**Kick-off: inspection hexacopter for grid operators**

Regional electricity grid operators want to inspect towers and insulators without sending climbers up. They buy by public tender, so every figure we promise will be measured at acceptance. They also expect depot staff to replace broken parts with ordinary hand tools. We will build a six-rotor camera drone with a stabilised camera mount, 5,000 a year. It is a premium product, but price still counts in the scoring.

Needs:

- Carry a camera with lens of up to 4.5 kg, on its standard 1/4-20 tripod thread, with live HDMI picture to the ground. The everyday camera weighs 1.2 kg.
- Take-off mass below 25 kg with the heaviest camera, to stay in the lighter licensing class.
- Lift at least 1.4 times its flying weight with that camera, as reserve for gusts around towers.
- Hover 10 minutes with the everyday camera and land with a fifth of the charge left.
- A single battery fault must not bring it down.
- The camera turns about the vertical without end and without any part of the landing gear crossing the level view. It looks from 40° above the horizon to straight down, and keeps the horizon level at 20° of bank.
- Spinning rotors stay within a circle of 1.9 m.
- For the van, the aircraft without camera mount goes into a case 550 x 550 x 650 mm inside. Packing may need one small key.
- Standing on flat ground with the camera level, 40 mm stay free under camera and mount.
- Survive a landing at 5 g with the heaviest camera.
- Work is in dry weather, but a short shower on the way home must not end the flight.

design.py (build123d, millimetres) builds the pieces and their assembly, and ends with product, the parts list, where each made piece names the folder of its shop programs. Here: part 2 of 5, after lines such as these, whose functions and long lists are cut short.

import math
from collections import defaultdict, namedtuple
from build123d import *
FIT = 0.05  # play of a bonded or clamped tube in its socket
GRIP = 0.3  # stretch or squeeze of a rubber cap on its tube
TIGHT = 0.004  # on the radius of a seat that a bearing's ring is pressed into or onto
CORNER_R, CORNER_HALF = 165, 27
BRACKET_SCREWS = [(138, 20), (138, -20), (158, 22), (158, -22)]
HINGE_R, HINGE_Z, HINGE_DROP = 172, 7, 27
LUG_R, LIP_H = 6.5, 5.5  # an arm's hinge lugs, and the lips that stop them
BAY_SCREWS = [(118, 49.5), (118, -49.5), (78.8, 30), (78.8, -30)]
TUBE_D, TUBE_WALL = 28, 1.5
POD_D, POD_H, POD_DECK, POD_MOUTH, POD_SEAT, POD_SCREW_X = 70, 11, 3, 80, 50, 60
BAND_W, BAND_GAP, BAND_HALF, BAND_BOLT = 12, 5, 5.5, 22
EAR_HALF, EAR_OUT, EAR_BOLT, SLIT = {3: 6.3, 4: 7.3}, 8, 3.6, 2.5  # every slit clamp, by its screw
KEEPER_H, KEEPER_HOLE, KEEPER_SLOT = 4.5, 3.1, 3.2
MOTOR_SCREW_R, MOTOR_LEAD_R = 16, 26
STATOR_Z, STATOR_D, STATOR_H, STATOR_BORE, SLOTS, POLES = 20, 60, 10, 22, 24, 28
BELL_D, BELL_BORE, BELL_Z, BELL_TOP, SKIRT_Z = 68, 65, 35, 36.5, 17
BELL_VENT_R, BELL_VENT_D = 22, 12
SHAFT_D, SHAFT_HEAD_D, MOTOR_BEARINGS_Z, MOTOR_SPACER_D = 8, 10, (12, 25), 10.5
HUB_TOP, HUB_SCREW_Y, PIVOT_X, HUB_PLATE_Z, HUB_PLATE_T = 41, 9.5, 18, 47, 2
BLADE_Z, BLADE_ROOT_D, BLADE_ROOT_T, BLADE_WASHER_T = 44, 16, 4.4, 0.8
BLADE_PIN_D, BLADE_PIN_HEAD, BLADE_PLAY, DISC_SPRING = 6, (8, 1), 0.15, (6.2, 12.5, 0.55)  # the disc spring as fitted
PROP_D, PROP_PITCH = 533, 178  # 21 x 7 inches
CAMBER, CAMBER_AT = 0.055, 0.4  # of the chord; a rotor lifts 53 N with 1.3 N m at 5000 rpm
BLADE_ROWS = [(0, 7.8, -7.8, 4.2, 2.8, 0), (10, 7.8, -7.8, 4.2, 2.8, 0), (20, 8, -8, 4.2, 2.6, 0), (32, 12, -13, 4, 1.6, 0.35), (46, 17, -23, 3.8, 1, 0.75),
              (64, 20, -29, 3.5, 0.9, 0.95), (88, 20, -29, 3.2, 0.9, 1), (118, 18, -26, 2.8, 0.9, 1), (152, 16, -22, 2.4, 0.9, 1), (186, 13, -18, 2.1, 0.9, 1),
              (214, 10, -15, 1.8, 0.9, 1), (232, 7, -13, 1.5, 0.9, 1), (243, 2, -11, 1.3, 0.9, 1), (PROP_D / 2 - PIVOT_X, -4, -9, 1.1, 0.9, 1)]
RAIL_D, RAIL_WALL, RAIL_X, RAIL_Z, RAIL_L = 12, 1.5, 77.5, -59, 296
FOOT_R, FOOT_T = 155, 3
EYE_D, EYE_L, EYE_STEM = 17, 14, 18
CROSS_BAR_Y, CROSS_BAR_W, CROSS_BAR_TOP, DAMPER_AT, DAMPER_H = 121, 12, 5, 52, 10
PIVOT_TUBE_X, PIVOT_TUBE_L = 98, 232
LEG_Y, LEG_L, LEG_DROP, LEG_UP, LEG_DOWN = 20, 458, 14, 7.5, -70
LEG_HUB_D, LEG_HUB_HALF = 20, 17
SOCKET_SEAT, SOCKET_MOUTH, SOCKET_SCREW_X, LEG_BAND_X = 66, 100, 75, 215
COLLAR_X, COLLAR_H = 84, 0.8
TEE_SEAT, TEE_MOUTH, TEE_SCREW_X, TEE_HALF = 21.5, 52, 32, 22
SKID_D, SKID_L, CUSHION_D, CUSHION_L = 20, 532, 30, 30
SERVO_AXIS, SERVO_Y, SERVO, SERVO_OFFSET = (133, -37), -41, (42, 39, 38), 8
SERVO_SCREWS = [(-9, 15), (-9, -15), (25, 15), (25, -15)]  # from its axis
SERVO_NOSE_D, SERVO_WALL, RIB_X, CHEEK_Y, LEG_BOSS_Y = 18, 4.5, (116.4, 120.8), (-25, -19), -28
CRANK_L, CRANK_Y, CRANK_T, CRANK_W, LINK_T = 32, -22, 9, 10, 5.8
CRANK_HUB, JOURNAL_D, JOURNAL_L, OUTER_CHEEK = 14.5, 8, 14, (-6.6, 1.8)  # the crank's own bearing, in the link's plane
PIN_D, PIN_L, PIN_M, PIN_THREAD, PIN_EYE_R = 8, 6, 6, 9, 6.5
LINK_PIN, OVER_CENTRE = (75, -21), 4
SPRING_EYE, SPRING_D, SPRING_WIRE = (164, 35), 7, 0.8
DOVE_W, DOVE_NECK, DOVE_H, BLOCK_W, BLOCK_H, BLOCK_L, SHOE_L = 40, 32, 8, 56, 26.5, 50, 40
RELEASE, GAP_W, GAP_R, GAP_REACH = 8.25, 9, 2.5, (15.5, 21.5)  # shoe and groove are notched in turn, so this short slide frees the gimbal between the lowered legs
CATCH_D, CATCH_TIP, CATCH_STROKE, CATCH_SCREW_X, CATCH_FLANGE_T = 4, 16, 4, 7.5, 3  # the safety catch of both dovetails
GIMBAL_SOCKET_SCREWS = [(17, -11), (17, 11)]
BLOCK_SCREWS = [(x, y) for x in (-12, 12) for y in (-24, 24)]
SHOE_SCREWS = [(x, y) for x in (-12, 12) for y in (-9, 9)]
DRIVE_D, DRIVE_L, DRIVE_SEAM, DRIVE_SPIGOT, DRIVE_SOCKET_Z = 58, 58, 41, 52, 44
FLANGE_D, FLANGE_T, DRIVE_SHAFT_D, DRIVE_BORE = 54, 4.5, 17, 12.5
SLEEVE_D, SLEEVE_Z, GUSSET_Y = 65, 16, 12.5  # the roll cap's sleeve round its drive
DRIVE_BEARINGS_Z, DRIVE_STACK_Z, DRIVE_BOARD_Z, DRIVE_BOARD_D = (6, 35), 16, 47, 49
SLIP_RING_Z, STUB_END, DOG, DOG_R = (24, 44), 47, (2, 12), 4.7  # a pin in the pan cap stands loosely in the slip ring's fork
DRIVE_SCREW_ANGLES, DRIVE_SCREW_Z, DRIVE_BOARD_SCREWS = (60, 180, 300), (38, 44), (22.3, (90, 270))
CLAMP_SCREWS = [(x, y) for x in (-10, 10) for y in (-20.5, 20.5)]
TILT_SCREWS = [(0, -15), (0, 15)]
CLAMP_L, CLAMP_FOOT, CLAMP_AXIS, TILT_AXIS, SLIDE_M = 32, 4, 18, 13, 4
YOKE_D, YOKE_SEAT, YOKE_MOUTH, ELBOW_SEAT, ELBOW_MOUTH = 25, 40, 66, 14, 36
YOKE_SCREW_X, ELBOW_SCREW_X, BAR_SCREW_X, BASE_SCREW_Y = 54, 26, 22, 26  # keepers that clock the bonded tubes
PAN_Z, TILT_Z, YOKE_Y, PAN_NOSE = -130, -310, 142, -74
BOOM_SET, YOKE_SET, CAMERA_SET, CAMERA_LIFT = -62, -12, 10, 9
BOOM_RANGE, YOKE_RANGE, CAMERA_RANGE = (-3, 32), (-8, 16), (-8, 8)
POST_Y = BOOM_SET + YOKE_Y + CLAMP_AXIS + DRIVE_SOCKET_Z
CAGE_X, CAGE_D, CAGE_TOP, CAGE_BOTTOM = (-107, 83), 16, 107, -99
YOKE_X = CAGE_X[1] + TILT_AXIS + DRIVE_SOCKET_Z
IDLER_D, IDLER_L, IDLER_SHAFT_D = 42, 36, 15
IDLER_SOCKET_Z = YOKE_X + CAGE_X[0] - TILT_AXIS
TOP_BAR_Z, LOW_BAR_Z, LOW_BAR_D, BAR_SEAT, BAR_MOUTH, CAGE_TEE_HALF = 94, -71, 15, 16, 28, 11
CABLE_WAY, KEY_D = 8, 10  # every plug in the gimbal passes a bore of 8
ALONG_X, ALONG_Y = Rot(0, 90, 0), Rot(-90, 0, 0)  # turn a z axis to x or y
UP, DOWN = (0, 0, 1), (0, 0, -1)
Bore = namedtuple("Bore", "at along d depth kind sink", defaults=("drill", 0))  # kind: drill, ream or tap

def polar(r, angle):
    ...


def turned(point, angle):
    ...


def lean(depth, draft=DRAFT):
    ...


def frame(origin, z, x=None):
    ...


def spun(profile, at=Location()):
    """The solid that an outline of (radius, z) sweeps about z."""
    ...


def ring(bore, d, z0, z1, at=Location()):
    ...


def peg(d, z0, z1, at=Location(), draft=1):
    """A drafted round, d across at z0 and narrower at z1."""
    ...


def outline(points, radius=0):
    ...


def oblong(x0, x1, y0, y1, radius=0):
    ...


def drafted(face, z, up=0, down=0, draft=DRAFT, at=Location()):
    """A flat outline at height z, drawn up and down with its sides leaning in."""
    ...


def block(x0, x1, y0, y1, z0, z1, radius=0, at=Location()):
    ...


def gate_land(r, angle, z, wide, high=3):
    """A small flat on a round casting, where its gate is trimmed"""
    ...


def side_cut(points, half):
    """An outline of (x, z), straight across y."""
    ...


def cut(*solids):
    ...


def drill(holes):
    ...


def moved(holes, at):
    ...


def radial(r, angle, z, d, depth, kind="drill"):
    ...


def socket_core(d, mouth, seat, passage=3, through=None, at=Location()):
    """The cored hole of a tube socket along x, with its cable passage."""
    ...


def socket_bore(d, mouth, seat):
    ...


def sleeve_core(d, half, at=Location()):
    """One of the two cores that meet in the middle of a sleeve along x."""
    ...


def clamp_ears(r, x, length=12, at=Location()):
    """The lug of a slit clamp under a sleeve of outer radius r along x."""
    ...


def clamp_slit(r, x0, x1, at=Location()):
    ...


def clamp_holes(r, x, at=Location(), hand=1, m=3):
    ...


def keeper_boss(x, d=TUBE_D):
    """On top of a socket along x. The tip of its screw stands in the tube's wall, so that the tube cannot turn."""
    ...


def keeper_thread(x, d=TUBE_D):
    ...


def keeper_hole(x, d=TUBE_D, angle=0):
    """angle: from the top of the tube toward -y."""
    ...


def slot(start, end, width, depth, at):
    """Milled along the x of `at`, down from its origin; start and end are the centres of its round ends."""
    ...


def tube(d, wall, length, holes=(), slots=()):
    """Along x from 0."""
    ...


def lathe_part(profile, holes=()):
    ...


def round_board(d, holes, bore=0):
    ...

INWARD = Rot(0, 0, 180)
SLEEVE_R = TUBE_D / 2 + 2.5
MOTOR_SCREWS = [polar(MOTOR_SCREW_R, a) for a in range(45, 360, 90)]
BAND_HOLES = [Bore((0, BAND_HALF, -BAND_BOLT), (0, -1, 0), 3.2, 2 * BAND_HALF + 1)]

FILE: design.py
def make_tube_band(holes=BAND_HOLES):
    """Round a tube along x; its bolt holds an antenna or a spring's hook."""
    half, r = BAND_W / 2, SLEEVE_R + 0.5
    with BuildPart() as band:
        add(spun([(0, -half), (r - 0.1, -half), (r, 0), (r - 0.1, half), (0, half)], ALONG_X * INWARD))
        add(drafted(oblong(0, BAND_BOLT + 5, -BAND_HALF, BAND_HALF, 1), 0, half, half, at=ALONG_X))
        cut(spun([(0, -half), (TUBE_D / 2 + 0.07, -half), (TUBE_D / 2, 0), (TUBE_D / 2 + 0.07, half), (0, half)], ALONG_X * INWARD))
        for side in (1, -1):
            cut(drafted(oblong(5, 30, -BAND_GAP / 2 - 0.06, BAND_GAP / 2 + 0.06), side * half, *((0, half) if side > 0 else (half, 0)), at=ALONG_X))
        drill(holes)
    return band.part


# ---------------------------------------------------------------- rotor motor
STATOR_TOP = STATOR_Z + STATOR_H
MOTOR_SEAT, SPACER_Z, SPACER_GUIDE = 8 - TIGHT, MOTOR_BEARINGS_Z[0] + 5, MOTOR_SPACER_D / 2 + 0.25
BONDED_SEAT = 8.01  # the upper 688 comes on the shaft, and slides in with retaining compound
MOTOR_BASE = [(MOTOR_SEAT, POD_H - 1), (10, POD_H - 1), (10, POD_H), (32.5, POD_H), (33, POD_H + 0.5), (33, 13), (32.5, 13.5), (21, 13.5), (20, 16), (12.5, 16), (12.5, STATOR_Z),
              (STATOR_BORE / 2 - 0.02, STATOR_Z), (STATOR_BORE / 2 - 0.02, STATOR_TOP - 0.4), (STATOR_BORE / 2 - 0.4, STATOR_TOP), (8.3, STATOR_TOP), (BONDED_SEAT, STATOR_TOP - 0.3),
              (BONDED_SEAT, MOTOR_BEARINGS_Z[1]), (7, MOTOR_BEARINGS_Z[1]), (SPACER_GUIDE, MOTOR_BEARINGS_Z[1] - 1.5), (SPACER_GUIDE, SPACER_Z + 1.5), (7, SPACER_Z), (MOTOR_SEAT, SPACER_Z)]
MOTOR_BASE_HOLES = [*(Bore((*p, POD_H), UP, 3, 6, "tap") for p in MOTOR_SCREWS), *(Bore((*polar(MOTOR_LEAD_R, a), POD_H), UP, 9, 4) for a in range(30, 360, 60))]


def make_motor_base():
    return lathe_part(MOTOR_BASE, MOTOR_BASE_HOLES)


BELL = [(SHAFT_D / 2, STATOR_TOP), (5.2, STATOR_TOP), (5.2, 31.5), (13, 31.5), (14, 33.5), (BELL_BORE / 2 - 0.4, 33.5), (BELL_BORE / 2 - 0.02, 33.9), (BELL_BORE / 2 - 0.02, BELL_Z),
        (BELL_D / 2, BELL_Z), (BELL_D / 2, BELL_TOP - 1), (BELL_D / 2 - 2, BELL_TOP), (SHAFT_D / 2, BELL_TOP)]
BELL_HOLES = [*(Bore((0, y, BELL_TOP), DOWN, 3, 6, "tap") for y in (-HUB_SCREW_Y, HUB_SCREW_Y)), *(Bore((*polar(BELL_VENT_R, a), BELL_TOP), DOWN, BELL_VENT_D, 4) for a in range(22, 360, 45))]


def make_motor_bell():
    return lathe_part(BELL, BELL_HOLES)


ROTOR_RING = [(BELL_BORE / 2, SKIRT_Z), (BELL_D / 2 - 0.3, SKIRT_Z), (BELL_D / 2, SKIRT_Z + 0.3), (BELL_D / 2, BELL_Z), (BELL_BORE / 2, BELL_Z)]


def make_rotor_ring():
    return lathe_part(ROTOR_RING)


CLIP_Z = MOTOR_BEARINGS_Z[0] - 0.9
MOTOR_SHAFT = [(0, 9.5), (3.5, 9.5), (SHAFT_D / 2 + TIGHT / 2, 10), (SHAFT_D / 2 + TIGHT / 2, STATOR_TOP), (SHAFT_D / 2 + 0.02, STATOR_TOP + 0.2), (SHAFT_D / 2 + 0.02, BELL_TOP),
               (SHAFT_HEAD_D / 2, BELL_TOP), (SHAFT_HEAD_D / 2, 39), (SHAFT_HEAD_D / 2 - 0.5, 39.5), (0, 39.5)]
MOTOR_SHAFT_GROOVE = (7.6, CLIP_Z, MOTOR_BEARINGS_Z[0])  # DIN 471 for 8 mm


def make_motor_shaft():
    """The thrust goes from the bell into its head, and from its circlip into the lower bearing. Each inner ring is pressed on (k5) with an anvil right behind it, so that the balls carry nothing."""
    with BuildPart() as shaft:
        add(spun(MOTOR_SHAFT))
        cut(ring(MOTOR_SHAFT_GROOVE[0], 10, *MOTOR_SHAFT_GROOVE[1:]))
    return shaft.part


HUB_HOLES = [*(Bore((x, 0, HUB_TOP), DOWN, BLADE_PIN_D, 5.5, "ream") for x in (-PIVOT_X, PIVOT_X)), Bore((0, 0, HUB_TOP), DOWN, SHAFT_HEAD_D + 0.1, 5.5),
             *(Bore((0, y, HUB_TOP), DOWN, 3.2, 5.5) for y in (-HUB_SCREW_Y, HUB_SCREW_Y))]
PIN_SEAT_Z, PIN_TOP = BELL_TOP + BLADE_PIN_HEAD[1] + 0.1, HUB_PLATE_Z + HUB_PLATE_T + DISC_SPRING[2]


def make_propeller_hub(holes=HUB_HOLES):
    with BuildPart() as hub:
        add(drafted(outline([(PIVOT_X + 24, 0), (0, 16.5), (-PIVOT_X - 24, 0), (0, -16.5)], 7.5), BELL_TOP, up=HUB_TOP - BELL_TOP, draft=2))
        cut(*(peg(BLADE_PIN_HEAD[0] + 0.6, BELL_TOP, PIN_SEAT_Z, Pos(x, 0), 5) for x in (-PIVOT_X, PIVOT_X)))  # for the heads of the pins
        drill(holes)
    return hub.part


def blade_pin_profile():
    r, (head, thick) = BLADE_PIN_D / 2 + 0.0125, BLADE_PIN_HEAD
    return [(0, PIN_SEAT_Z - thick), (head / 2 - 0.2, PIN_SEAT_Z - thick), (head / 2, PIN_SEAT_Z - thick + 0.2), (head / 2, PIN_SEAT_Z), (r, PIN_SEAT_Z), (r, PIN_TOP - 0.4), (r - 0.2, PIN_TOP), (0, PIN_TOP)]


BLADE_PIN_HOLES = [Bore((0, 0, PIN_TOP), DOWN, 4, 7.1, "tap")]


def make_blade_pin():
    """Pressed into the hub from below, and tied to its twin by the hub plate: a blade's 860 N at 5000 rpm act in double shear, and bend it with less than 100 MPa. Its screw seats on its end"""
    return lathe_part(blade_pin_profile(), BLADE_PIN_HOLES)


HUB_PLATE_HOLES = {BLADE_PIN_D - 0.3: [(-PIVOT_X, 0), (PIVOT_X, 0)], 6: [(-7, 0), (7, 0)]}
HUB_PLATE_BORES = [Bore((x, 0, HUB_PLATE_T), DOWN, BLADE_PIN_D + FIT, HUB_PLATE_T + 1, "ream") for x in (-PIVOT_X, PIVOT_X)]


def make_hub_plate():
    with BuildPart() as plate:
        with BuildSketch():
            SlotCenterToCenter(2 * PIVOT_X, BLADE_ROOT_D)
            for d, places in HUB_PLATE_HOLES.items():
                with Locations(*places):
                    Circle(d / 2, mode=Mode.SUBTRACT)
        extrude(amount=HUB_PLATE_T)
        drill(HUB_PLATE_BORES)
    return plate.part


def blade_station(x, share):
    """The frame of a blade's section: y along the chord toward the leading edge, at the angle that the pitch asks for."""
    angle = share * math.degrees(math.atan(PROP_PITCH / (2 * math.pi * (x + PIVOT_X))))
    return Pos(x, 0, 0) * Rot(angle, 0, 0)


SWELL = {0: 0, 0.1: 0.6, 0.35: 1, 0.7: 0.65, 1: 0}  # along the chord: the share of the thickness that lies outside the edge land


def blade_curve(lead, trail, share, lift=lambda t: 0):
    """The mean line of a section, two parabolas that meet at its crest; or the curve that lies `lift` over it."""
    def arch(t):
        return 1 - ((t - CAMBER_AT) / (CAMBER_AT if t < CAMBER_AT else 1 - CAMBER_AT)) ** 2

    return Edge.make_spline([Vector(0, lead + (trail - lead) * t, share * CAMBER * (lead - trail) * arch(t) + lift(t)) for t in SWELL], parameters=list(SWELL))


def blade_section(x, lead, trail, thick, land, share):
    back, face = (blade_curve(lead, trail, share, lambda t: side * (land + (thick - land) * SWELL[t]) / 2) for side in (1, -1))
    return Wire([back, Edge.make_line(back @ 1, face @ 1), face, Edge.make_line(face @ 0, back @ 0)]).moved(blade_station(x, share))


def make_left_blade():
    """Turns anticlockwise, seen from above; about its pin, on which a disc spring clamps the root between two washers as wide as itself."""
    with BuildPart() as blade:
        add(Solid.make_loft([blade_section(*row) for row in BLADE_ROWS]))
        add(spun([(0, -BLADE_ROOT_T / 2), (BLADE_ROOT_D / 2, -BLADE_ROOT_T / 2), (BLADE_ROOT_D / 2 + 0.1, 0), (BLADE_ROOT_D / 2, BLADE_ROOT_T / 2), (0, BLADE_ROOT_T / 2)], INWARD))
        add(gate_land(BLADE_ROOT_D / 2 + 0.1, 180, 0, 2.4, 2.4))
        cut(ring(0, BLADE_PIN_D + BLADE_PLAY, -3, 3))
    return blade.part


def make_right_blade():
    return mirror(make_left_blade(), Plane.XZ)


# ---------------------------------------------------------------- rails and legs
POST_H = -RAIL_Z - EYE_STEM


def fold_lips():
    """Under a corner of the frame: the stops of the folded arm."""
    face = HINGE_R - LUG_R - lean(HINGE_Z)
    return [drafted(oblong(face - 6.5, face, side * 12, side * 18), 0, down=LIP_H) for side in (1, -1)]


def make_rail_foot():
    """Under a hinge bracket, on its four screws."""
    with BuildPart() as foot:
        with BuildSketch(Plane.XY.offset(-FOOT_T)):
            add(outline([(133.5, -24.5), (CORNER_R - 1, -26.5), (CORNER_R - 1, 26.5), (133.5, 24.5)], 4))
            with Locations(*BRACKET_SCREWS):
                Circle(1.7, mode=Mode.SUBTRACT)
        extrude(amount=FOOT_T)
        add(fold_lips())
        add(spun([(0, -FOOT_T), (8.5, -FOOT_T), (6.6, -6), (6, -POST_H), (0, -POST_H)], Pos(FOOT_R, 0)))
        for a in (90, 180, 270):  # gussets
            add(drafted(oblong(4, 17, -1.2, 1.2), -FOOT_T, down=14, draft=1.5).cut(side_cut([(17.5, -FOOT_T), (17.5, -20), (3.5, -20)], 5)).moved(Pos(FOOT_R, 0) * Rot(0, 0, a)))
        cut(peg(8.6, 0, 3 - POST_H, Pos(FOOT_R, 0), 1.2), ring(0, 3.4, -POST_H - 1, 0, Pos(FOOT_R, 0)))
    return foot.part


def clamp_section(d, wall, foot, m=3):
    """End view of an extruded clamp round a tube on its origin, with the lug toward -y."""
    r = d / 2 + wall
    with BuildSketch() as section:
        Circle(r)
        add(oblong(-EAR_HALF[m], EAR_HALF[m], -r - EAR_OUT, -r / 2, 1.5))
        add(foot)
        Circle(d / 2 - 0.3, mode=Mode.SUBTRACT)
    return section.sketch


def extruded_clamp(section, d, length, holes):
    """Sawn from its section along x, bored, drilled and slit; the lug is toward -z."""
    with BuildPart() as clamp:
        extrude(Plane.YZ * section, amount=length / 2, both=True)
        drill(holes)
        cut(block(-length, length, -SLIT / 2, SLIT / 2, -d - EAR_OUT, 0))
    return clamp.part


def through_bore(d, length):
    return Bore((length / 2, 0, 0), (-1, 0, 0), d + FIT, length + 1, "drill", d + 0.8)


EYE_HOLES = [through_bore(RAIL_D, EYE_L), *clamp_holes(EYE_D / 2, 0), Bore((0, -EYE_STEM, 0), (0, 1, 0), 3, 8, "tap")]


def eye_section():
    return clamp_section(RAIL_D, (EYE_D - RAIL_D) / 2, oblong(-EYE_STEM, -4, -4, 4, 0.8))


def make_tube_eye():
    """Its stem points to -y."""
    return extruded_clamp(eye_section(), RAIL_D, EYE_L, EYE_HOLES)


BAR_ENDS = [Pos(side * RAIL_X, 0) * Rot(0, 0, -90 * side) for side in (1, -1)]
CROSS_BAR_HOLES = [*(h for at in BAR_ENDS for h in moved([through_bore(RAIL_D, CROSS_BAR_W), *clamp_holes(EYE_D / 2, 0)], at)),
                   *(Bore((x, 0, CROSS_BAR_TOP), DOWN, 4, 9.5, "tap") for x in (-DAMPER_AT, DAMPER_AT))]


def make_cross_bar(holes=CROSS_BAR_HOLES):
    half = CROSS_BAR_W / 2
    with BuildPart() as bar:
        add(drafted(oblong(6.5 - RAIL_X, RAIL_X - 6.5, 0.5 - half, half - 0.5), 0, up=CROSS_BAR_TOP, down=3, draft=1.5))
        for x0, x1 in ((-66, -DAMPER_AT - 3.5), (3.5 - DAMPER_AT, -1), (1, DAMPER_AT - 3.5), (DAMPER_AT + 3.5, 66)):  # open underneath, between two ribs
            cut(drafted(oblong(x0, x1, -3.6, 3.6, 1.5), -3, up=CROSS_BAR_TOP + 1, draft=3))
        for at in BAR_ENDS:
            add([ring(0, EYE_D, -half, half, at * ALONG_X), clamp_ears(EYE_D / 2, 0, 10, at)])
            cut(sleeve_core(RAIL_D, half, at), sleeve_core(RAIL_D, half, at * INWARD), clamp_slit(EYE_D / 2, -half - 2, half + 2, at))
        drill(holes)
    return bar.part


def make_rail():
    return tube(RAIL_D, RAIL_WALL, RAIL_L)


def make_pivot_tube():
    """Hard-anodised aluminium, because it is the leg's journal and takes the landing."""
    return tube(RAIL_D, RAIL_WALL, PIVOT_TUBE_L)


SPACER_Y = (CHEEK_Y[1], LEG_Y - LEG_HUB_HALF - 1.1)


def make_leg_spacer():
    return tube(15, 1.4, SPACER_Y[1] - SPACER_Y[0])


def end_cap(d, wall, depth, crown):
    """A rubber cap over a tube that ends at z = 0."""
    r = d / 2 + wall
    with BuildPart() as cap:
        with BuildSketch(Plane.XZ):
            with BuildLine():
                Polyline((0, crown), (0, 0), ((d - GRIP) / 2, 0), ((d - GRIP) / 2, 0.5 - depth), (d / 2 + 0.3, -depth), (r, -depth), (r - lean(depth, 1), 0))
                ThreePointArc((r - lean(depth, 1), 0), (r * 0.9 - lean(depth, 1), crown * 0.7), (r - lean(depth, 1) - crown, crown))
                Line((r - lean(depth, 1) - crown, crown), (0, crown))
            make_face()
        revolve(axis=Axis.Z)
    return cap.part


def make_rail_cap():
    return end_cap(RAIL_D, 1.4, 6.5, 2)


def make_skid_cushion():
    with BuildPart() as cushion:
        add(end_cap(SKID_D, (CUSHION_D - SKID_D) / 2, CUSHION_L - 4, 4))
        for z in (-20, -12):
            cut(ring(CUSHION_D - 2, CUSHION_D + 2, z, z + 1.5))
    return cushion.part


def leg_point(x, z, angle):
    """Where a point of the leg lies, seen from behind."""
    dx, dz = turned((x, z), angle)
    return PIVOT_TUBE_X + dx, dz - EYE_STEM


def bearing_to(a, b):
    return math.degrees(math.atan2(b[1] - a[1], b[0] - a[0]))


PIN_UP, PIN_DOWN = leg_point(*LINK_PIN, LEG_UP), leg_point(*LINK_PIN, LEG_DOWN)
LINK_L = round(math.dist(SERVO_AXIS, PIN_DOWN) - CRANK_L, 1)  # crank and link are in line when the leg is down
CRANK_UP = bearing_to(SERVO_AXIS, PIN_UP) + math.degrees(math.acos((CRANK_L**2 + math.dist(SERVO_AXIS, PIN_UP) ** 2 - LINK_L**2) / (2 * CRANK_L * math.dist(SERVO_AXIS, PIN_UP))))
CRANK_DOWN = bearing_to(SERVO_AXIS, PIN_DOWN) - OVER_CENTRE
LEG_BRACKET_BASE = [(88, -34), (108, -34), (RIB_X[0] - 2, SERVO_Y), (CORNER_R - 1, SERVO_Y), (CORNER_R - 1, 27), (SPRING_EYE[0] + 4, SPRING_EYE[1] - 4), (SPRING_EYE[0] + 4, SPRING_EYE[1] + 4),
                    (158, SPRING_EYE[1] + 4), (133.5, 26), (133.5, OUTER_CHEEK[1] + 2), (RIB_X[0] - 2, OUTER_CHEEK[1] + 2), (RIB_X[0] - 2, -10), (108, -17), (88, -17)]
LEG_BRACKET_HOLES = [*(Bore((SERVO_AXIS[0] + x, SERVO_Y, SERVO_AXIS[1] + z), (0, 1, 0), 3.4, SERVO_WALL + 0.5) for x, z in SERVO_SCREWS),
                     Bore((SERVO_AXIS[0], SERVO_Y, SERVO_AXIS[1]), (0, 1, 0), SERVO_NOSE_D + FIT, SERVO_WALL + 1, "ream"),
                     Bore((SERVO_AXIS[0], OUTER_CHEEK[0], SERVO_AXIS[1]), (0, 1, 0), JOURNAL_D - 0.01, 9, "ream"),  # reamed through the servo's seat, in line with it
                     Bore((SERVO_AXIS[0] + SERVO_SCREWS[0][0], OUTER_CHEEK[1], SERVO_AXIS[1] + SERVO_SCREWS[0][1]), (0, -1, 0), 6.2, 9),  # lets a servo's screw through on its driver
                     Bore((PIVOT_TUBE_X, CHEEK_Y[1], -EYE_STEM), (0, -1, 0), RAIL_D + FIT, CHEEK_Y[1] - CHEEK_Y[0] + 1, "ream"), Bore((PIVOT_TUBE_X, LEG_BOSS_Y, 0), DOWN, 3, 7.5, "tap")]


def make_right_leg_bracket(holes=LEG_BRACKET_HOLES):
    """Under a side corner. It holds the servo, the crank's journal and the pivot tube, so that the link's thrust stays in one casting; the spring hangs on its ear."""
    deep, inside = 58, SERVO_Y + SERVO_WALL
    flank = [tuple(a + b for a, b in zip(SERVO_AXIS, turned((along, -CRANK_W / 2), CRANK_DOWN))) for along in (8, 32)]
    with BuildPart() as bracket:
        with BuildSketch(Plane.XY.offset(-FOOT_T)):
            add(outline(LEG_BRACKET_BASE, 2))
            for d, places in ((3.4, BRACKET_SCREWS), (2.6, [SPRING_EYE]), (7, [turned(BAY_SCREWS[0], -30)])):
                with Locations(*places):
                    Circle(d / 2, mode=Mode.SUBTRACT)
        extrude(amount=FOOT_T)
        cut(block(143, 153.5, CRANK_Y - 1, 16, -FOOT_T - 1, -1.4, 1))  # room for the crank's eye and its screw
        add(fold_lips())
        add(drafted(oblong(RIB_X[0], CORNER_R - 2, SERVO_Y - 1, inside), 0, down=deep).cut(block(100, 170, SERVO_Y - 5, SERVO_Y, -70, 1)))  # the wall is flat under the servo
        add(drafted(oblong(*RIB_X, inside - 2, CRANK_Y + CRANK_T - 0.5), 0, down=52).cut(side_cut([*flank, (flank[0][0], -80)], 60)))  # this rib ends in the crank's stop
        add(drafted(oblong(*RIB_X, CRANK_Y, OUTER_CHEEK[1]), 0, down=46))  # and runs on to the cheek that holds the journal
        add(drafted(oblong(RIB_X[0], SERVO_AXIS[0], OUTER_CHEEK[1] - 4.4, OUTER_CHEEK[1]), 0, down=46))
        add(drafted(oblong(SERVO_AXIS[0] - 7.5, SERVO_AXIS[0] + 7.5, *OUTER_CHEEK), 0, down=46).cut(side_cut([(SERVO_AXIS[0] + 3, -46), (SERVO_AXIS[0] + 8, -41), (SERVO_AXIS[0] + 8, -46)], 20)))
        add(drafted(oblong(147, 151, inside - 2, CRANK_Y - 2.5), 0, down=deep - 1).cut(side_cut([(inside - 1, -deep), (CRANK_Y, -20), (CRANK_Y, -deep)], 170).moved(Rot(0, 0, 90))))
        add(drafted(oblong(PIVOT_TUBE_X - 9.6, RIB_X[0] + 2, *CHEEK_Y), 0, down=46).cut(side_cut([(PIVOT_TUBE_X - 12, -21.5), (RIB_X[0] + 1, -47), (PIVOT_TUBE_X - 12, -47)], 60)))
        add(peg(8.4, 0, -11, Pos(PIVOT_TUBE_X, LEG_BOSS_Y)))
        drill(holes)
    return bracket.part


def make_left_leg_bracket():
    return mirror(make_right_leg_bracket(), Plane.YZ)


STRUT_AXIS = Pos(0, 0, -LEG_DROP) * Rot(90, 0, 0)  # the clamp's lug points forward
SOCKET_CORE = (TUBE_D, SOCKET_MOUTH, SOCKET_SEAT, 3, None, STRUT_AXIS)
SOCKET_CLAMP = (SLEEVE_R, SOCKET_MOUTH - 9)
LINK_FACE, LINK_Y = CRANK_Y + CRANK_T + PIN_L - LEG_Y, CRANK_Y + CRANK_T + PIN_L / 2
SOCKET_HOLES = [*moved([socket_bore(*SOCKET_CORE[:3])], STRUT_AXIS), *clamp_holes(*SOCKET_CLAMP, STRUT_AXIS, -1),
                Bore((0, LEG_HUB_HALF, 0), (0, -1, 0), 14, 2 * LEG_HUB_HALF + 1, "ream", 14.8), Bore((LINK_PIN[0], LINK_FACE, LINK_PIN[1]), (0, 1, 0), PIN_M, PIN_THREAD + 1.5, "tap"),
                *moved([keeper_thread(SOCKET_SCREW_X)], Pos(0, 0, -LEG_DROP))]


def make_right_leg_socket(holes=SOCKET_HOLES):
    side = Rot(90, 0, 0)  # sketches in x and z, drawn along y
    with BuildPart() as socket:
        add(drafted(outline([(0, -9.3), (20, -10), (61, -LEG_DROP - 11), (61, 11 - LEG_DROP), (24, 7.5), (0, 9.3)]), 0, 16, 16, 1, side))
        for face in (1, -1):  # an I section that is widest at the hub, with a window in its web
            cut(Solid.extrude(outline([(14, 16 * face), (62, 10 * face), (62, 17 * face), (14, 17 * face)]).moved(Pos(0, 0, -30)), (0, 0, 45)))
            cut(drafted(outline([(11.2, -3), (54, -17.6), (54, -5.4), (11.2, 5.4)], 2), 17 * face, *((0, 15) if face > 0 else (15, 0)), 1.5, side))
        cut(ring(0, 8, -3, 3, side * Pos(38, -6.5)))
        add(spun([(0, -LEG_HUB_HALF), (LEG_HUB_D / 2 - 0.3, -LEG_HUB_HALF), (LEG_HUB_D / 2, 0), (LEG_HUB_D / 2 - 0.3, LEG_HUB_HALF), (0, LEG_HUB_HALF)], side))
        add(spun([(0, 56.5), (6, 56.5), (SLEEVE_R, 64), (SLEEVE_R, COLLAR_X - COLLAR_H), (SLEEVE_R + COLLAR_H, COLLAR_X),
                  (SLEEVE_R + COLLAR_H, SOCKET_MOUTH), (0, SOCKET_MOUTH)], STRUT_AXIS * ALONG_X))
        add([clamp_ears(*SOCKET_CLAMP, at=STRUT_AXIS), peg(2 * PIN_EYE_R + 1, 9, -LINK_FACE, side * Pos(*LINK_PIN)), keeper_boss(SOCKET_SCREW_X).moved(Pos(0, 0, -LEG_DROP))])
        cut(spun([(0, -LEG_HUB_HALF), (6.7, -LEG_HUB_HALF), (6.3, 0), (6.7, LEG_HUB_HALF), (0, LEG_HUB_HALF)], side))
        cut(peg(PIN_M - 1.3, -LINK_FACE, -LINK_FACE - 8, side * Pos(*LINK_PIN)))  # cored for the pin's thread
        cut(socket_core(*SOCKET_CORE), clamp_slit(SLEEVE_R, SOCKET_SEAT + 8, SOCKET_MOUTH + 2, STRUT_AXIS))
        drill(holes)
    return socket.part


def make_left_leg_socket():
    return mirror(make_right_leg_socket(), Plane.XZ)


CRANK_HOLES = [Bore((CRANK_L, 0, CRANK_T), DOWN, PIN_M, CRANK_T + 2, "tap"), Bore((0, 0, CRANK_HUB), DOWN, JOURNAL_D + 2, 5.2, "ream", JOURNAL_D + 2.6), Bore((0, 0, 0), UP, 5.8, CRANK_T)]


def crank_eye():
    """Two flats, as on the servo's shaft."""
    with BuildSketch() as eye:
        Circle(4.03)
        Rectangle(10, 6.04, mode=Mode.INTERSECT)
    return eye.sketch


def make_leg_crank(holes=CRANK_HOLES):
    """The bush in its hub takes the link's thrust, 1.6 kN and 34 MPa in a 5 g landing with the rated camera; the servo's shaft gives only the torque."""
    with BuildSketch() as plan:
        Circle(7.5)
        with Locations((CRANK_L / 2, 0)):
            SlotCenterToCenter(CRANK_L, CRANK_W)
        with Locations((CRANK_L, 0)):
            Circle(PIN_EYE_R)
    with BuildPart() as crank:
        add(drafted(plan.sketch, CRANK_T / 2, CRANK_T / 2, CRANK_T / 2, 1.5))
        add(peg(14.6, CRANK_T, CRANK_HUB, draft=1.5))
        cut(peg(JOURNAL_D + 1.2, CRANK_HUB, CRANK_T, draft=3))
        drill(holes)
        if holes:
            extrude(crank_eye(), amount=CRANK_T, mode=Mode.SUBTRACT)
    return crank.part


LINK_HOLES = [Bore((x, 0, LINK_T / 2), DOWN, PIN_D + FIT, LINK_T + 1, "ream") for x in (0, LINK_L)]


def make_leg_link(holes=LINK_HOLES):
    with BuildPart() as link:
        add(drafted(oblong(0, LINK_L, -3, 3), 0, 2, 2, 3))
        for x in (0, LINK_L):
            add(spun([(0, -LINK_T / 2), (PIN_EYE_R, -LINK_T / 2), (PIN_EYE_R + 0.2, 0), (PIN_EYE_R, LINK_T / 2), (0, LINK_T / 2)], Pos(x, 0)))
        drill(holes)
    return link.part


STRUT_L = LEG_L - TEE_SEAT - SOCKET_SEAT

STRUT_HOLES = [keeper_hole(LEG_L - TEE_SCREW_X - SOCKET_SEAT)]
STRUT_NOTCH = (-3, SOCKET_SCREW_X - SOCKET_SEAT + 1, KEEPER_SLOT, 2.2)  # slides over the socket's screw


def make_strut():
    return tube(TUBE_D, TUBE_WALL, STRUT_L, STRUT_HOLES, [STRUT_NOTCH])


ACROSS = Rot(0, 0, 90)
TEE_CORE = (TUBE_D, TEE_MOUTH, TEE_SEAT)
TEE_CLAMP = (SLEEVE_R, TEE_MOUTH - 9)
SKID_TEE_HOLES = [socket_bore(*TEE_CORE), *moved([through_bore(SKID_D, 2 * TEE_HALF)], ACROSS), *clamp_holes(*TEE_CLAMP), keeper_thread(0, SKID_D), keeper_thread(TEE_SCREW_X)]


def make_skid_tee(holes=SKID_TEE_HOLES):
    """The skid runs along y, the strut comes from +x."""
    with BuildPart() as tee:
        add(ring(0, SKID_D + 5, -TEE_HALF, TEE_HALF, ALONG_Y))
        add(spun([(0, 4), (10, 4), (11.5, 11), (SLEEVE_R, 19), (SLEEVE_R, TEE_MOUTH), (0, TEE_MOUTH)], ALONG_X))
        add([clamp_ears(*TEE_CLAMP), keeper_boss(0, SKID_D), keeper_boss(TEE_SCREW_X)])
        cut(socket_core(*TEE_CORE), sleeve_core(SKID_D, TEE_HALF, ACROSS), sleeve_core(SKID_D, TEE_HALF, ACROSS * INWARD), clamp_slit(SLEEVE_R, TEE_SEAT + 6, TEE_MOUTH + 2))
        drill(holes)
    return tee.part


SKID_HOLES = [keeper_hole(SKID_L / 2, SKID_D)]


def make_skid():
    return tube(SKID_D, 1.5, SKID_L, SKID_HOLES)

SPRING_ENDS = [(*SPRING_EYE, -FOOT_T / 2), (lambda x, z: (x, LEG_Y, z))(*leg_point(LEG_BAND_X, BAND_BOLT - LEG_DROP, LEG_UP))]
SPRING_HOOK = 6.5
SPRING_L = round(math.dist(*SPRING_ENDS) - 2 * SPRING_HOOK, 1)


def make_leg_spring():
    return lathe_part([(SPRING_D / 2 - SPRING_WIRE, 0), (SPRING_D / 2, 0), (SPRING_D / 2, SPRING_L), (SPRING_D / 2 - SPRING_WIRE, SPRING_L)])


# ---------------------------------------------------------------- gimbal mount
DAMPERS = [(x, y) for x in (-DAMPER_AT, DAMPER_AT) for y in (-DAMPER_AT, DAMPER_AT)]
DAMPER_PLATE_Z, DAMPER_PLATE_T = RAIL_Z + CROSS_BAR_TOP + DAMPER_H, 2.8


def make_damper_plate():
    reach = DAMPER_AT * math.sqrt(2)
    with BuildPart() as plate:
        with BuildSketch():
            RectangleRounded(64, 64, 6)
            for a in (45, 135):
                SlotCenterToCenter(2 * reach, 18, rotation=a)
            for d, places in ((4.4, DAMPERS), (3.4, BLOCK_SCREWS), (12, [(0, 0)])):
                with Locations(*places):
                    Circle(d / 2, mode=Mode.SUBTRACT)
        extrude(amount=DAMPER_PLATE_T)
        add(gate_land(9, 0, DAMPER_PLATE_T / 2, 4, DAMPER_PLATE_T).moved(Pos(*DAMPERS[2])))
        for a in range(45, 360, 90):  # crowned ribs
            add(drafted(oblong(9, reach - 8, -1.5, 1.5), DAMPER_PLATE_T, up=6, draft=3).cut(side_cut([(24, 9), (reach - 6, DAMPER_PLATE_T), (reach - 6, 9)], 5)).moved(Rot(0, 0, a)))
        add(spun([(8, DAMPER_PLATE_T), (11.5, DAMPER_PLATE_T), (11.1, DAMPER_PLATE_T + 6), (8.4, DAMPER_PLATE_T + 6)]))
    return plate.part


def dovetail(play=0.0):
    """Its wide face lies on y = 0."""
    return outline([(-DOVE_W / 2 - play, 0), (DOVE_W / 2 + play, 0), (DOVE_W / 2 + play, 0.8), (DOVE_NECK / 2 + play, DOVE_H), (-DOVE_NECK / 2 - play, DOVE_H), (-DOVE_W / 2 - play, 0.8)])


def dovetail_section():
    """The profile of shoe and camera plate; the slip ring's leads lie in its channel."""
    return dovetail() - oblong(-3.5, 3.5, DOVE_H - 2.5, DOVE_H + 1)


LEVER_UP, LEVER_TIP = 3.5, 17  # a lever screw's tip stands in the dovetail's flank, so that a slack screw lets nothing drop out
BLOCK_TOP = DOVE_H - 1.5 - BLOCK_H
SHOE_STOP_X = -SHOE_L / 2 - 1.5  # a screw across the groove's far end


def cheek_thread(x):
    return Bore((x, BLOCK_W / 2, LEVER_UP), (0, -1, 0), 3, 11, "tap")


CATCH_HOLES = [Bore((0, -BLOCK_W / 2, LEVER_UP), (0, 1, 0), CATCH_D + 0.1, 11.5), *(Bore((x, -BLOCK_W / 2, LEVER_UP), (0, 1, 0), 3, 6, "tap") for x in (-CATCH_SCREW_X, CATCH_SCREW_X))]
BLOCK_HOLES = [*(Bore((x, y, BLOCK_TOP), UP, 3, 8, "tap") for x, y in BLOCK_SCREWS), cheek_thread(0), cheek_thread(SHOE_STOP_X), *CATCH_HOLES,
               *(Bore((*p, 0), DOWN, 3.4, 3.5, "drill", 6.9) for p in GIMBAL_SOCKET_SCREWS)]


def block_section():
    with BuildSketch() as section:
        add(oblong(-BLOCK_W / 2, BLOCK_W / 2, BLOCK_TOP, DOVE_H - 1.5, 1.5))
        add([dovetail(0.15), oblong(-20, 20, BLOCK_TOP + 2.5, -3, 2)], mode=Mode.SUBTRACT)
    return section.sketch


BLOCK_GAPS = [(x - GAP_W / 2, x + GAP_W / 2, -GAP_REACH[1], GAP_REACH[1]) for x in (-RELEASE, RELEASE, 3 * RELEASE)]
SHOE_GAPS = [(x - GAP_W / 2, x + GAP_W / 2, *sorted((side * GAP_REACH[0], side * BLOCK_W / 2))) for x in (-RELEASE, RELEASE) for side in (1, -1)]
BLOCK_GAP_FLOOR = 0.5


def make_dovetail_block():
    """Drawn with its groove up, from the groove's floor."""
    with BuildPart() as part:
        extrude(Plane.YZ * block_section(), amount=BLOCK_L / 2, both=True)
        drill(BLOCK_HOLES)
        cut(*(block(*gap, BLOCK_GAP_FLOOR, DOVE_H, GAP_R) for gap in BLOCK_GAPS))
    return part.part


def dovetail_bar(length, holes, slots=()):
    """slots: the one in its +y flank, and the one in its -y flank."""
    with BuildPart() as bar:
        extrude(Plane.YZ * dovetail_section(), amount=length / 2, both=True)
        drill(holes)
        cut(*(slot(*sizes, frame((0, side * DOVE_W / 2, LEVER_UP), (0, side, 0), (1, 0, 0))) for sizes, side in zip(slots, (1, -1))))
    return bar.part


SHOE_HOLES = [*(Bore((*p, 0), UP, 3.4, DOVE_H + 1, "drill", 6.9) for p in SHOE_SCREWS), Bore((0, DOVE_W / 2, LEVER_UP), (0, -1, 0), KEEPER_SLOT, DOVE_W / 2 - LEVER_TIP - 0.27),
              Bore((0, -DOVE_W / 2, LEVER_UP), (0, 1, 0), CATCH_D + 0.3, DOVE_W / 2 - CATCH_TIP + 0.3)]


def make_dovetail_shoe():
    with BuildPart() as shoe:
        add(dovetail_bar(SHOE_L, SHOE_HOLES))
        cut(*(block(*gap, -1, DOVE_H + 1, GAP_R) for gap in SHOE_GAPS))
    return shoe.part


# ---------------------------------------------------------------- direct drive, the same at all three axes
DRIVE_R, SPIGOT_R, SHIELD_Z, DRIVE_SEAT = DRIVE_D / 2, DRIVE_SPIGOT / 2, DRIVE_BEARINGS_Z[1], 13 - TIGHT
DRIVE_HOUSING = [(11.75, 5), (DRIVE_R - 0.5, 5), (DRIVE_R, 5.5), (DRIVE_R, DRIVE_SEAM - 0.4), (DRIVE_R - 0.4, DRIVE_SEAM), (SPIGOT_R + 0.3, DRIVE_SEAM), (SPIGOT_R + 0.02, DRIVE_SEAM - 0.4),
                 (SPIGOT_R + 0.02, SHIELD_Z), (25.03, SHIELD_Z), (25.03, DRIVE_STACK_Z), (24.4, DRIVE_STACK_Z), (24.4, 11), (13.3, 11), (DRIVE_SEAT, 10.7), (DRIVE_SEAT, DRIVE_BEARINGS_Z[0]), (11.75, DRIVE_BEARINGS_Z[0])]
DRIVE_HOUSING_GROOVE = (DRIVE_D - 1, 23, 24)
DRIVE_HOUSING_HOLES = [radial(DRIVE_R, a, DRIVE_SCREW_Z[0], 3.2, 4) for a in DRIVE_SCREW_ANGLES]


def grooved(profile, groove, holes):
    with BuildPart() as piece:
        add(spun(profile))
        cut(ring(groove[0], groove[0] + 4, *groove[1:]))
        drill(holes)
    return piece.part


def make_drive_housing():
    return grooved(DRIVE_HOUSING, DRIVE_HOUSING_GROOVE, DRIVE_HOUSING_HOLES)


def flanged_shaft(flange, d, bore, end):
    return [(bore / 2 + 0.4, 0), (flange / 2 - 0.4, 0), (flange / 2, 0.4), (flange / 2, FLANGE_T), (d / 2 + 1.2, FLANGE_T), (d / 2 + 1.2, DRIVE_BEARINGS_Z[0]),
            (d / 2 + TIGHT, DRIVE_BEARINGS_Z[0]), (d / 2 + TIGHT, end - 0.5), (d / 2 - 0.5, end), (bore / 2, end), (bore / 2, 0.4)]


DRIVE_SHAFT = flanged_shaft(FLANGE_D, DRIVE_SHAFT_D, DRIVE_BORE, 45)
DRIVE_SHAFT_GROOVE = (16.2, SHIELD_Z + 5, SHIELD_Z + 6.1)  # DIN 471 for 17 mm; the ring in it is a spiral one, which has no lugs to foul the shield's lip
DRIVE_SHAFT_HOLES = [Bore((*p, 0), UP, 3, FLANGE_T + 1, "tap") for p in CLAMP_SCREWS + TILT_SCREWS]


def make_drive_shaft():
    return grooved(DRIVE_SHAFT, DRIVE_SHAFT_GROOVE, DRIVE_SHAFT_HOLES)


ROTOR_HUB = [(8.52, 11), (9.7, 11), (9.7, 12), (12.5, 13.5), (12.98, 14), (12.98, 32), (14.5, 32), (14.5, 33), (9.7, 34), (9.7, SHIELD_Z), (8.52, SHIELD_Z)]


def make_rotor_hub():
    """Carries the magnets, and spaces the bearings' inner rings."""
    return lathe_part(ROTOR_HUB)


END_SHIELD = [(13.3, SHIELD_Z), (SPIGOT_R - 0.2, SHIELD_Z), (SPIGOT_R, SHIELD_Z + 0.3), (SPIGOT_R, DRIVE_BOARD_Z - 0.4), (SPIGOT_R - 0.4, DRIVE_BOARD_Z), (20, DRIVE_BOARD_Z), (20, SHIELD_Z + 6),
              (11.75, SHIELD_Z + 6), (11.75, SHIELD_Z + 5), (DRIVE_SEAT, SHIELD_Z + 5), (DRIVE_SEAT, SHIELD_Z + 0.3)]
DRIVE_BOARD_HOLES = [polar(DRIVE_BOARD_SCREWS[0], a) for a in DRIVE_BOARD_SCREWS[1]]
END_SHIELD_HOLES = [*(radial(SPIGOT_R, a, z, 3, 7.2, "tap") for a in DRIVE_SCREW_ANGLES for z in DRIVE_SCREW_Z), *(Bore((*p, DRIVE_BOARD_Z), DOWN, 2, 5.5, "tap") for p in DRIVE_BOARD_HOLES),
                    *(Bore((*polar(17, a), SHIELD_Z), UP, 5.5, 6.5, "drill", 6.1) for a in (0, 30, 90, 120, 150, 210, 240, 270, 330))]


def make_end_shield():
    return lathe_part(END_SHIELD, END_SHIELD_HOLES)


def make_drive_board():
    return round_board(DRIVE_BOARD_D, {2.2: DRIVE_BOARD_HOLES}, 12)


CAP_SCREW_HOLES = [radial(DRIVE_R, a, DRIVE_SCREW_Z[1], 3.2, 4) for a in DRIVE_SCREW_ANGLES]
PAN_CAP = [(SPIGOT_R + 0.3, DRIVE_SEAM), (DRIVE_R - 0.4, DRIVE_SEAM), (DRIVE_R, DRIVE_SEAM + 0.4), (DRIVE_R, DRIVE_L - 1), (DRIVE_R - 1, DRIVE_L), (2.55, DRIVE_L), (2.55, DRIVE_L - 4.5),
           (SPIGOT_R + 0.03, DRIVE_L - 4.5), (SPIGOT_R + 0.03, DRIVE_SEAM + 0.3)]
PAN_CAP_HOLES = [*CAP_SCREW_HOLES, *(Bore((*p, DRIVE_L), DOWN, 3, 5.5, "tap") for p in SHOE_SCREWS),
                 Bore((-DOG_R, 0, DRIVE_L), DOWN, DOG[0] - 0.01, 5.5, "ream")]


def make_pan_cap():
    return lathe_part(PAN_CAP, PAN_CAP_HOLES)


YOKE_R = YOKE_D / 2 + 2.5
CAP_AXIS = Pos(0, 0, DRIVE_SOCKET_Z)
CAP_CORE = (YOKE_D, YOKE_MOUTH, YOKE_SEAT, 3, None, CAP_AXIS)
CAP_CABLE_Z = 51
YOKE_SOCKET_HOLES = [socket_bore(*CAP_CORE[:3]), keeper_thread(YOKE_SCREW_X, YOKE_D)]
SOCKET_CAP_HOLES = [*moved(YOKE_SOCKET_HOLES, CAP_AXIS), *CAP_SCREW_HOLES]


def cap_cable_core():
    return peg(CABLE_WAY + 1.2, YOKE_SEAT + 2, SPIGOT_R - 4, Pos(0, 0, CAP_CABLE_Z) * ALONG_X, 1.5)


def make_socket_cap(holes=SOCKET_CAP_HOLES):
    """Closes the tilt drive, and carries it on a tube."""
    with BuildPart() as cap:
        add(spun([(0, DRIVE_SEAM), (DRIVE_R - 0.1, DRIVE_SEAM), (DRIVE_R, DRIVE_SOCKET_Z), (DRIVE_R - 0.2, DRIVE_L - 4), (DRIVE_R - 2.5, DRIVE_L - 1.5), (DRIVE_R - 3, DRIVE_L), (0, DRIVE_L)], INWARD))
        add(spun([(0, 30), (7, 30), (YOKE_R, 37), (YOKE_R, YOKE_MOUTH), (0, YOKE_MOUTH)], CAP_AXIS * ALONG_X))
        add([drafted(oblong(24, 37, -7, 7, 2), DRIVE_SOCKET_Z, up=13.4, down=2.8, draft=1.5), gate_land(DRIVE_R, 90, DRIVE_SOCKET_Z, 5)])
        add(keeper_boss(YOKE_SCREW_X, YOKE_D).moved(CAP_AXIS))
        cut(spun([(0, DRIVE_SEAM - 1), (SPIGOT_R + 0.14, DRIVE_SEAM - 1), (SPIGOT_R - 0.02, DRIVE_L - 5.5), (SPIGOT_R - 3, DRIVE_L - 2.2), (0, DRIVE_L - 2.2)], INWARD))
        cut(socket_core(*CAP_CORE), cap_cable_core())
        drill(holes)
    return cap.part


ROLL_CORE = (YOKE_D, YOKE_MOUTH, YOKE_SEAT, 21, 33.5, CAP_AXIS)
ROLL_CAP_HOLES = [*moved(YOKE_SOCKET_HOLES, CAP_AXIS), *(radial(SLEEVE_D / 2, a, DRIVE_SCREW_Z[0], 3.2, 4) for a in DRIVE_SCREW_ANGLES)]
SLEEVE_BORE = DRIVE_D + FIT


def roll_cable_core():
    return peg(CABLE_WAY + 1.2, YOKE_SEAT - 2, SPIGOT_R - 4, Pos(0, 0, CAP_CABLE_Z - 1.5) * ALONG_X, 1.5)


def make_roll_cap(holes=ROLL_CAP_HOLES):
    """Yoke and camera hang on it: 11 N m with the rated camera, 55 in a 5 g landing. Its bored sleeve takes that from the housing as a couple, with 30 and 150 MPa, and two gussets lead it into the socket. Milled from 7075-T6, because a casting would be close to its yield."""
    r, inside = SLEEVE_D / 2, DRIVE_L - 3
    side_view = [(r - 8, SLEEVE_Z), (r + 1, SLEEVE_Z), (YOKE_MOUTH - 8, DRIVE_SOCKET_Z - 7), (YOKE_MOUTH - 8, DRIVE_SOCKET_Z + 7), (YOKE_SEAT, DRIVE_L), (r - 8, DRIVE_L)]
    with BuildPart() as cap:
        add(spun([(0, SLEEVE_Z), (r - 0.3, SLEEVE_Z), (r, DRIVE_SOCKET_Z), (r - 1.2, DRIVE_L - 3), (r - 3.5, DRIVE_L), (0, DRIVE_L)], INWARD))
        add(ring(0, 2 * YOKE_R, r - 10, YOKE_MOUTH, CAP_AXIS * ALONG_X))
        for y in (-GUSSET_Y, GUSSET_Y):
            add(drafted(oblong(0, YOKE_MOUTH, y - 2, y + 2), DRIVE_SOCKET_Z, 20, 30, 1) & side_cut(side_view, r))
        add(keeper_boss(YOKE_SCREW_X, YOKE_D).moved(CAP_AXIS))
        cut(spun([(0, SLEEVE_Z - 1), (DRIVE_R - 0.25, SLEEVE_Z - 1), (DRIVE_R - 0.75, DRIVE_SEAM - 0.4), (DRIVE_R - 1.3, DRIVE_SEAM - 0.4), (DRIVE_R - 1.7, inside - 2), (DRIVE_R - 3.5, inside), (0, inside)], INWARD))
        cut(socket_core(*ROLL_CORE), roll_cable_core())
        if holes:
            cut(spun([(0, SLEEVE_Z), (SLEEVE_BORE / 2, SLEEVE_Z), (SLEEVE_BORE / 2, DRIVE_SEAM), (0, DRIVE_SEAM)], INWARD))
        drill(holes)
    return cap.part


# ---------------------------------------------------------------- gimbal arms and cage
def footed_section(d, axis, half, m=3):
    """A clamp's section with a foot for a drive's flange."""
    with BuildSketch() as foot:
        add([oblong(-half, half, axis - CLAMP_FOOT, axis, 1), oblong(-d * 0.36, d * 0.36, d * 0.36, axis - 1)])
    return clamp_section(d, 2.5, foot.sketch, m)


SLIDE_CLAMP = (YOKE_D, CLAMP_AXIS, 25, SLIDE_M)
TILT_CLAMP = (CAGE_D, TILT_AXIS, 19)
SLIDE_CLAMP_HOLES = [through_bore(YOKE_D, CLAMP_L), *clamp_holes(YOKE_R, 0, m=SLIDE_M), *(Bore((*p, CLAMP_AXIS), DOWN, 3.4, CLAMP_FOOT + 0.5) for p in CLAMP_SCREWS),
                     Bore((0, 0, CLAMP_AXIS), DOWN, KEY_D, 9, "ream", KEY_D + 0.6)]
TILT_CLAMP_HOLES = [through_bore(CAGE_D, CLAMP_L), *clamp_holes(CAGE_D / 2 + 2.5, 0),
                    *(Bore((*p, TILT_AXIS - CLAMP_FOOT), UP, 3.2, CLAMP_FOOT + 0.5, "drill", 6.9) for p in TILT_SCREWS)]  # countersunk screws centre it on the flange


def make_slide_clamp():
    return extruded_clamp(footed_section(*SLIDE_CLAMP), YOKE_D, CLAMP_L, SLIDE_CLAMP_HOLES)


def make_tilt_clamp():
    return extruded_clamp(footed_section(*TILT_CLAMP), CAGE_D, CLAMP_L, TILT_CLAMP_HOLES)


KEY_BUSH = [(CABLE_WAY / 2 + 0.3, -9), (KEY_D / 2 - 0.3, -9), (KEY_D / 2 + 0.01, -8.4), (KEY_D / 2 + 0.01, 0), ((DRIVE_BORE - FIT) / 2, 0), ((DRIVE_BORE - FIT) / 2, 1.7), (DRIVE_BORE / 2 - 0.3, 2),
            (CABLE_WAY / 2 + 0.3, 2), (CABLE_WAY / 2, 1.7), (CABLE_WAY / 2, -8.7)]


def make_key_bush():
    """Its head centres a slide clamp in the drive's shaft. With the lever open its sleeve takes the rated camera's 7.8 N m, 740 N and 26 MPa of shear"""
    return lathe_part(KEY_BUSH)


ELBOW_HOLES = [h for at in (Location(), ACROSS) for h in moved([socket_bore(YOKE_D, ELBOW_MOUTH, ELBOW_SEAT), keeper_thread(ELBOW_SCREW_X, YOKE_D)], at)]


def mitred(solid, side):
    """Half an elbow, up to the mitre: side 0 lies along x, side 1 along y."""
    half = solid.cut(block(-60, 60, 0, 60, -20, 20, at=Rot(0, 0, 45))).solid()
    return half.moved(Rot(180, 0, 0)).moved(ACROSS) if side else half


def elbow_core(side):
    r = YOKE_D / 2 - 0.3
    return mitred(spun([(0, ELBOW_MOUTH), (r, ELBOW_MOUTH), (r - 0.4, ELBOW_SEAT + 0.3), (11, ELBOW_SEAT - 0.5), (10.7, -2), (6, -10), (0, -10)], ALONG_X), side)


def make_elbow(holes=ELBOW_HOLES):
    leg = spun([(0, ELBOW_MOUTH), (YOKE_R, ELBOW_MOUTH), (YOKE_R, ELBOW_SEAT - 2), (YOKE_R - 1.2, ELBOW_SEAT - 4), (YOKE_R - 1.2, -3), (8, -12.8), (0, -12.8)], ALONG_X)
    with BuildPart() as elbow:
        add([mitred(leg, 0), mitred(leg, 1), *(keeper_boss(ELBOW_SCREW_X, YOKE_D).moved(at) for at in (Location(), ACROSS))])
        cut(elbow_core(0), elbow_core(1))
        drill(holes)
    return elbow.part


PAN_TUBE_L = POST_Y - ELBOW_SEAT - PAN_NOSE
POST_TUBE_L = PAN_Z - CLAMP_AXIS - ELBOW_SEAT - TILT_Z - YOKE_SEAT
CROSS_TUBE_L = 2 * (YOKE_X - ELBOW_SEAT)
SIDE_TUBE_L = YOKE_Y - ELBOW_SEAT - YOKE_SEAT
CONTROLLER_Y, GIMBAL_BATTERY_Z = POST_Y - 53, -206


def cable_hole(x):
    """Smaller than the bush in the clamp over it, which it keeps there."""
    return Bore((x, 0, YOKE_D / 2), DOWN, KEY_D - 1, 4)


def balance_slot(x, travel):
    """The bush of a slide clamp, now at x, stands in it: a key against turning, a stop at both ends, and the cables' way."""
    return x - travel[1], x - travel[0], KEY_D + 0.2, 3.4


IN_ELBOW, IN_SOCKET = ELBOW_SCREW_X - ELBOW_SEAT, YOKE_SCREW_X - YOKE_SEAT  # from a tube's end to its keeper
PAN_TUBE_HOLES = [cable_hole(CONTROLLER_Y - PAN_NOSE), keeper_hole(PAN_TUBE_L - IN_ELBOW, YOKE_D, 90)]
POST_TUBE_HOLES = [cable_hole(PAN_Z - CLAMP_AXIS - ELBOW_SEAT - GIMBAL_BATTERY_Z), keeper_hole(IN_ELBOW, YOKE_D, 90), keeper_hole(POST_TUBE_L - IN_SOCKET, YOKE_D)]
CROSS_TUBE_HOLES = [keeper_hole(x, YOKE_D, 90) for x in (IN_ELBOW, CROSS_TUBE_L - IN_ELBOW)]
SIDE_TUBE_HOLES = [keeper_hole(SIDE_TUBE_L - IN_ELBOW, YOKE_D), *(keeper_hole(IN_SOCKET, YOKE_D, a) for a in (90, -90))]  # one tube for both sides
PAN_TUBE_SLOT, CROSS_TUBE_SLOT = balance_slot(-PAN_NOSE, BOOM_RANGE), balance_slot(CROSS_TUBE_L / 2 - YOKE_SET, YOKE_RANGE)


def make_pan_tube():
    return tube(YOKE_D, 1.5, PAN_TUBE_L, PAN_TUBE_HOLES, [PAN_TUBE_SLOT])


def make_post_tube():
    return tube(YOKE_D, 1.5, POST_TUBE_L, POST_TUBE_HOLES)


def make_cross_tube():
    return tube(YOKE_D, 1.5, CROSS_TUBE_L, CROSS_TUBE_HOLES, [CROSS_TUBE_SLOT])


def make_side_tube():
    return tube(YOKE_D, 1.5, SIDE_TUBE_L, SIDE_TUBE_HOLES)


def make_nose_cap():
    return end_cap(YOKE_D, 4, 24, 6)


IDLER_AXIS = Pos(0, 0, IDLER_SOCKET_Z)
IDLER_CORE = (YOKE_D, YOKE_MOUTH, YOKE_SEAT, 20, IDLER_D / 2 - 8, IDLER_AXIS)
IDLER_FLANGE_D, IDLER_SEAT_Z = 26, DRIVE_BEARINGS_Z[0] + 1.1  # where the flange of the bearing stops
IDLER_HOLES = [*moved(YOKE_SOCKET_HOLES, IDLER_AXIS), Bore((0, 0, IDLER_SEAT_Z), UP, 24.02, 5.5, "ream", 24.6)]


def make_idler_housing(holes=IDLER_HOLES):
    r = IDLER_D / 2
    with BuildPart() as housing:
        add(spun([(0, 5), (r - 1.6, 5), (r - 0.6, 6), (r - 0.5, 12), (r - 0.1, 12.4), (r, IDLER_SOCKET_Z), (r - 0.1, 28), (r - 0.5, 28.4), (r - 0.6, IDLER_L), (0, IDLER_L)], INWARD))
        add(spun([(0, 10), (12.5, 10), (12.5, 30), (YOKE_R, 37), (YOKE_R, YOKE_MOUTH), (0, YOKE_MOUTH)], IDLER_AXIS * ALONG_X))
        add([gate_land(r, 90, IDLER_SOCKET_Z, 4), keeper_boss(YOKE_SCREW_X, YOKE_D).moved(IDLER_AXIS)])
        cut(spun([(0, 4), (IDLER_FLANGE_D / 2 + 0.4, 4), (IDLER_FLANGE_D / 2 + 0.2, IDLER_SEAT_Z), (11.6, IDLER_SEAT_Z), (11.7, 11.5), (15.3, 11.5), (15.5, 7.5), (r - 2.9, 7.5), (r - 2.3, IDLER_L), (0, IDLER_L)], INWARD))
        cut(socket_core(*IDLER_CORE))
        drill(holes)
    return housing.part


IDLER_SHAFT = flanged_shaft(38, IDLER_SHAFT_D, 9, 14.5)
IDLER_SHAFT_GROOVE = (14.3, 11, 12.1)  # DIN 471 for 15 mm
IDLER_SHAFT_HOLES = [Bore((*p, 0), UP, 3, FLANGE_T + 1, "tap") for p in TILT_SCREWS]


def make_idler_shaft():
    return grooved(IDLER_SHAFT, IDLER_SHAFT_GROOVE, IDLER_SHAFT_HOLES)


def make_idler_cap():
    """A rubber plug, and the grommet of the lead to the camera's sensor; a cross of slits lets that lead's plug through."""
    r, seat = IDLER_D / 2, IDLER_D / 2 - 2.3 + GRIP / 2
    with BuildPart() as cap:
        add(spun([(1.3, IDLER_L + 2.4), (r - 2, IDLER_L + 2.4), (r - 0.7, IDLER_L + 1.2), (r - 0.6, IDLER_L), (seat, IDLER_L), (seat - 0.1, IDLER_L - 4), (seat - 0.8, IDLER_L - 5),
                  (seat - 2.4, IDLER_L - 5), (seat - 2.6, IDLER_L), (1.3, IDLER_L)]))
        cut(*(block(-CABLE_WAY / 2, CABLE_WAY / 2, -0.4, 0.4, IDLER_L - 1, IDLER_L + 3, at=Rot(0, 0, a)) for a in (0, 90)))
    return cap.part


CAGE_R = CAGE_D / 2 + 2.5


def cage_tee_holes(bar):
    keepers = [keeper_thread(BAR_SCREW_X, bar)] * (bar == LOW_BAR_D)
    return [socket_bore(bar, BAR_MOUTH, BAR_SEAT), *moved([through_bore(CAGE_D, 2 * CAGE_TEE_HALF), *clamp_holes(CAGE_R, 0)], ACROSS), *keepers]
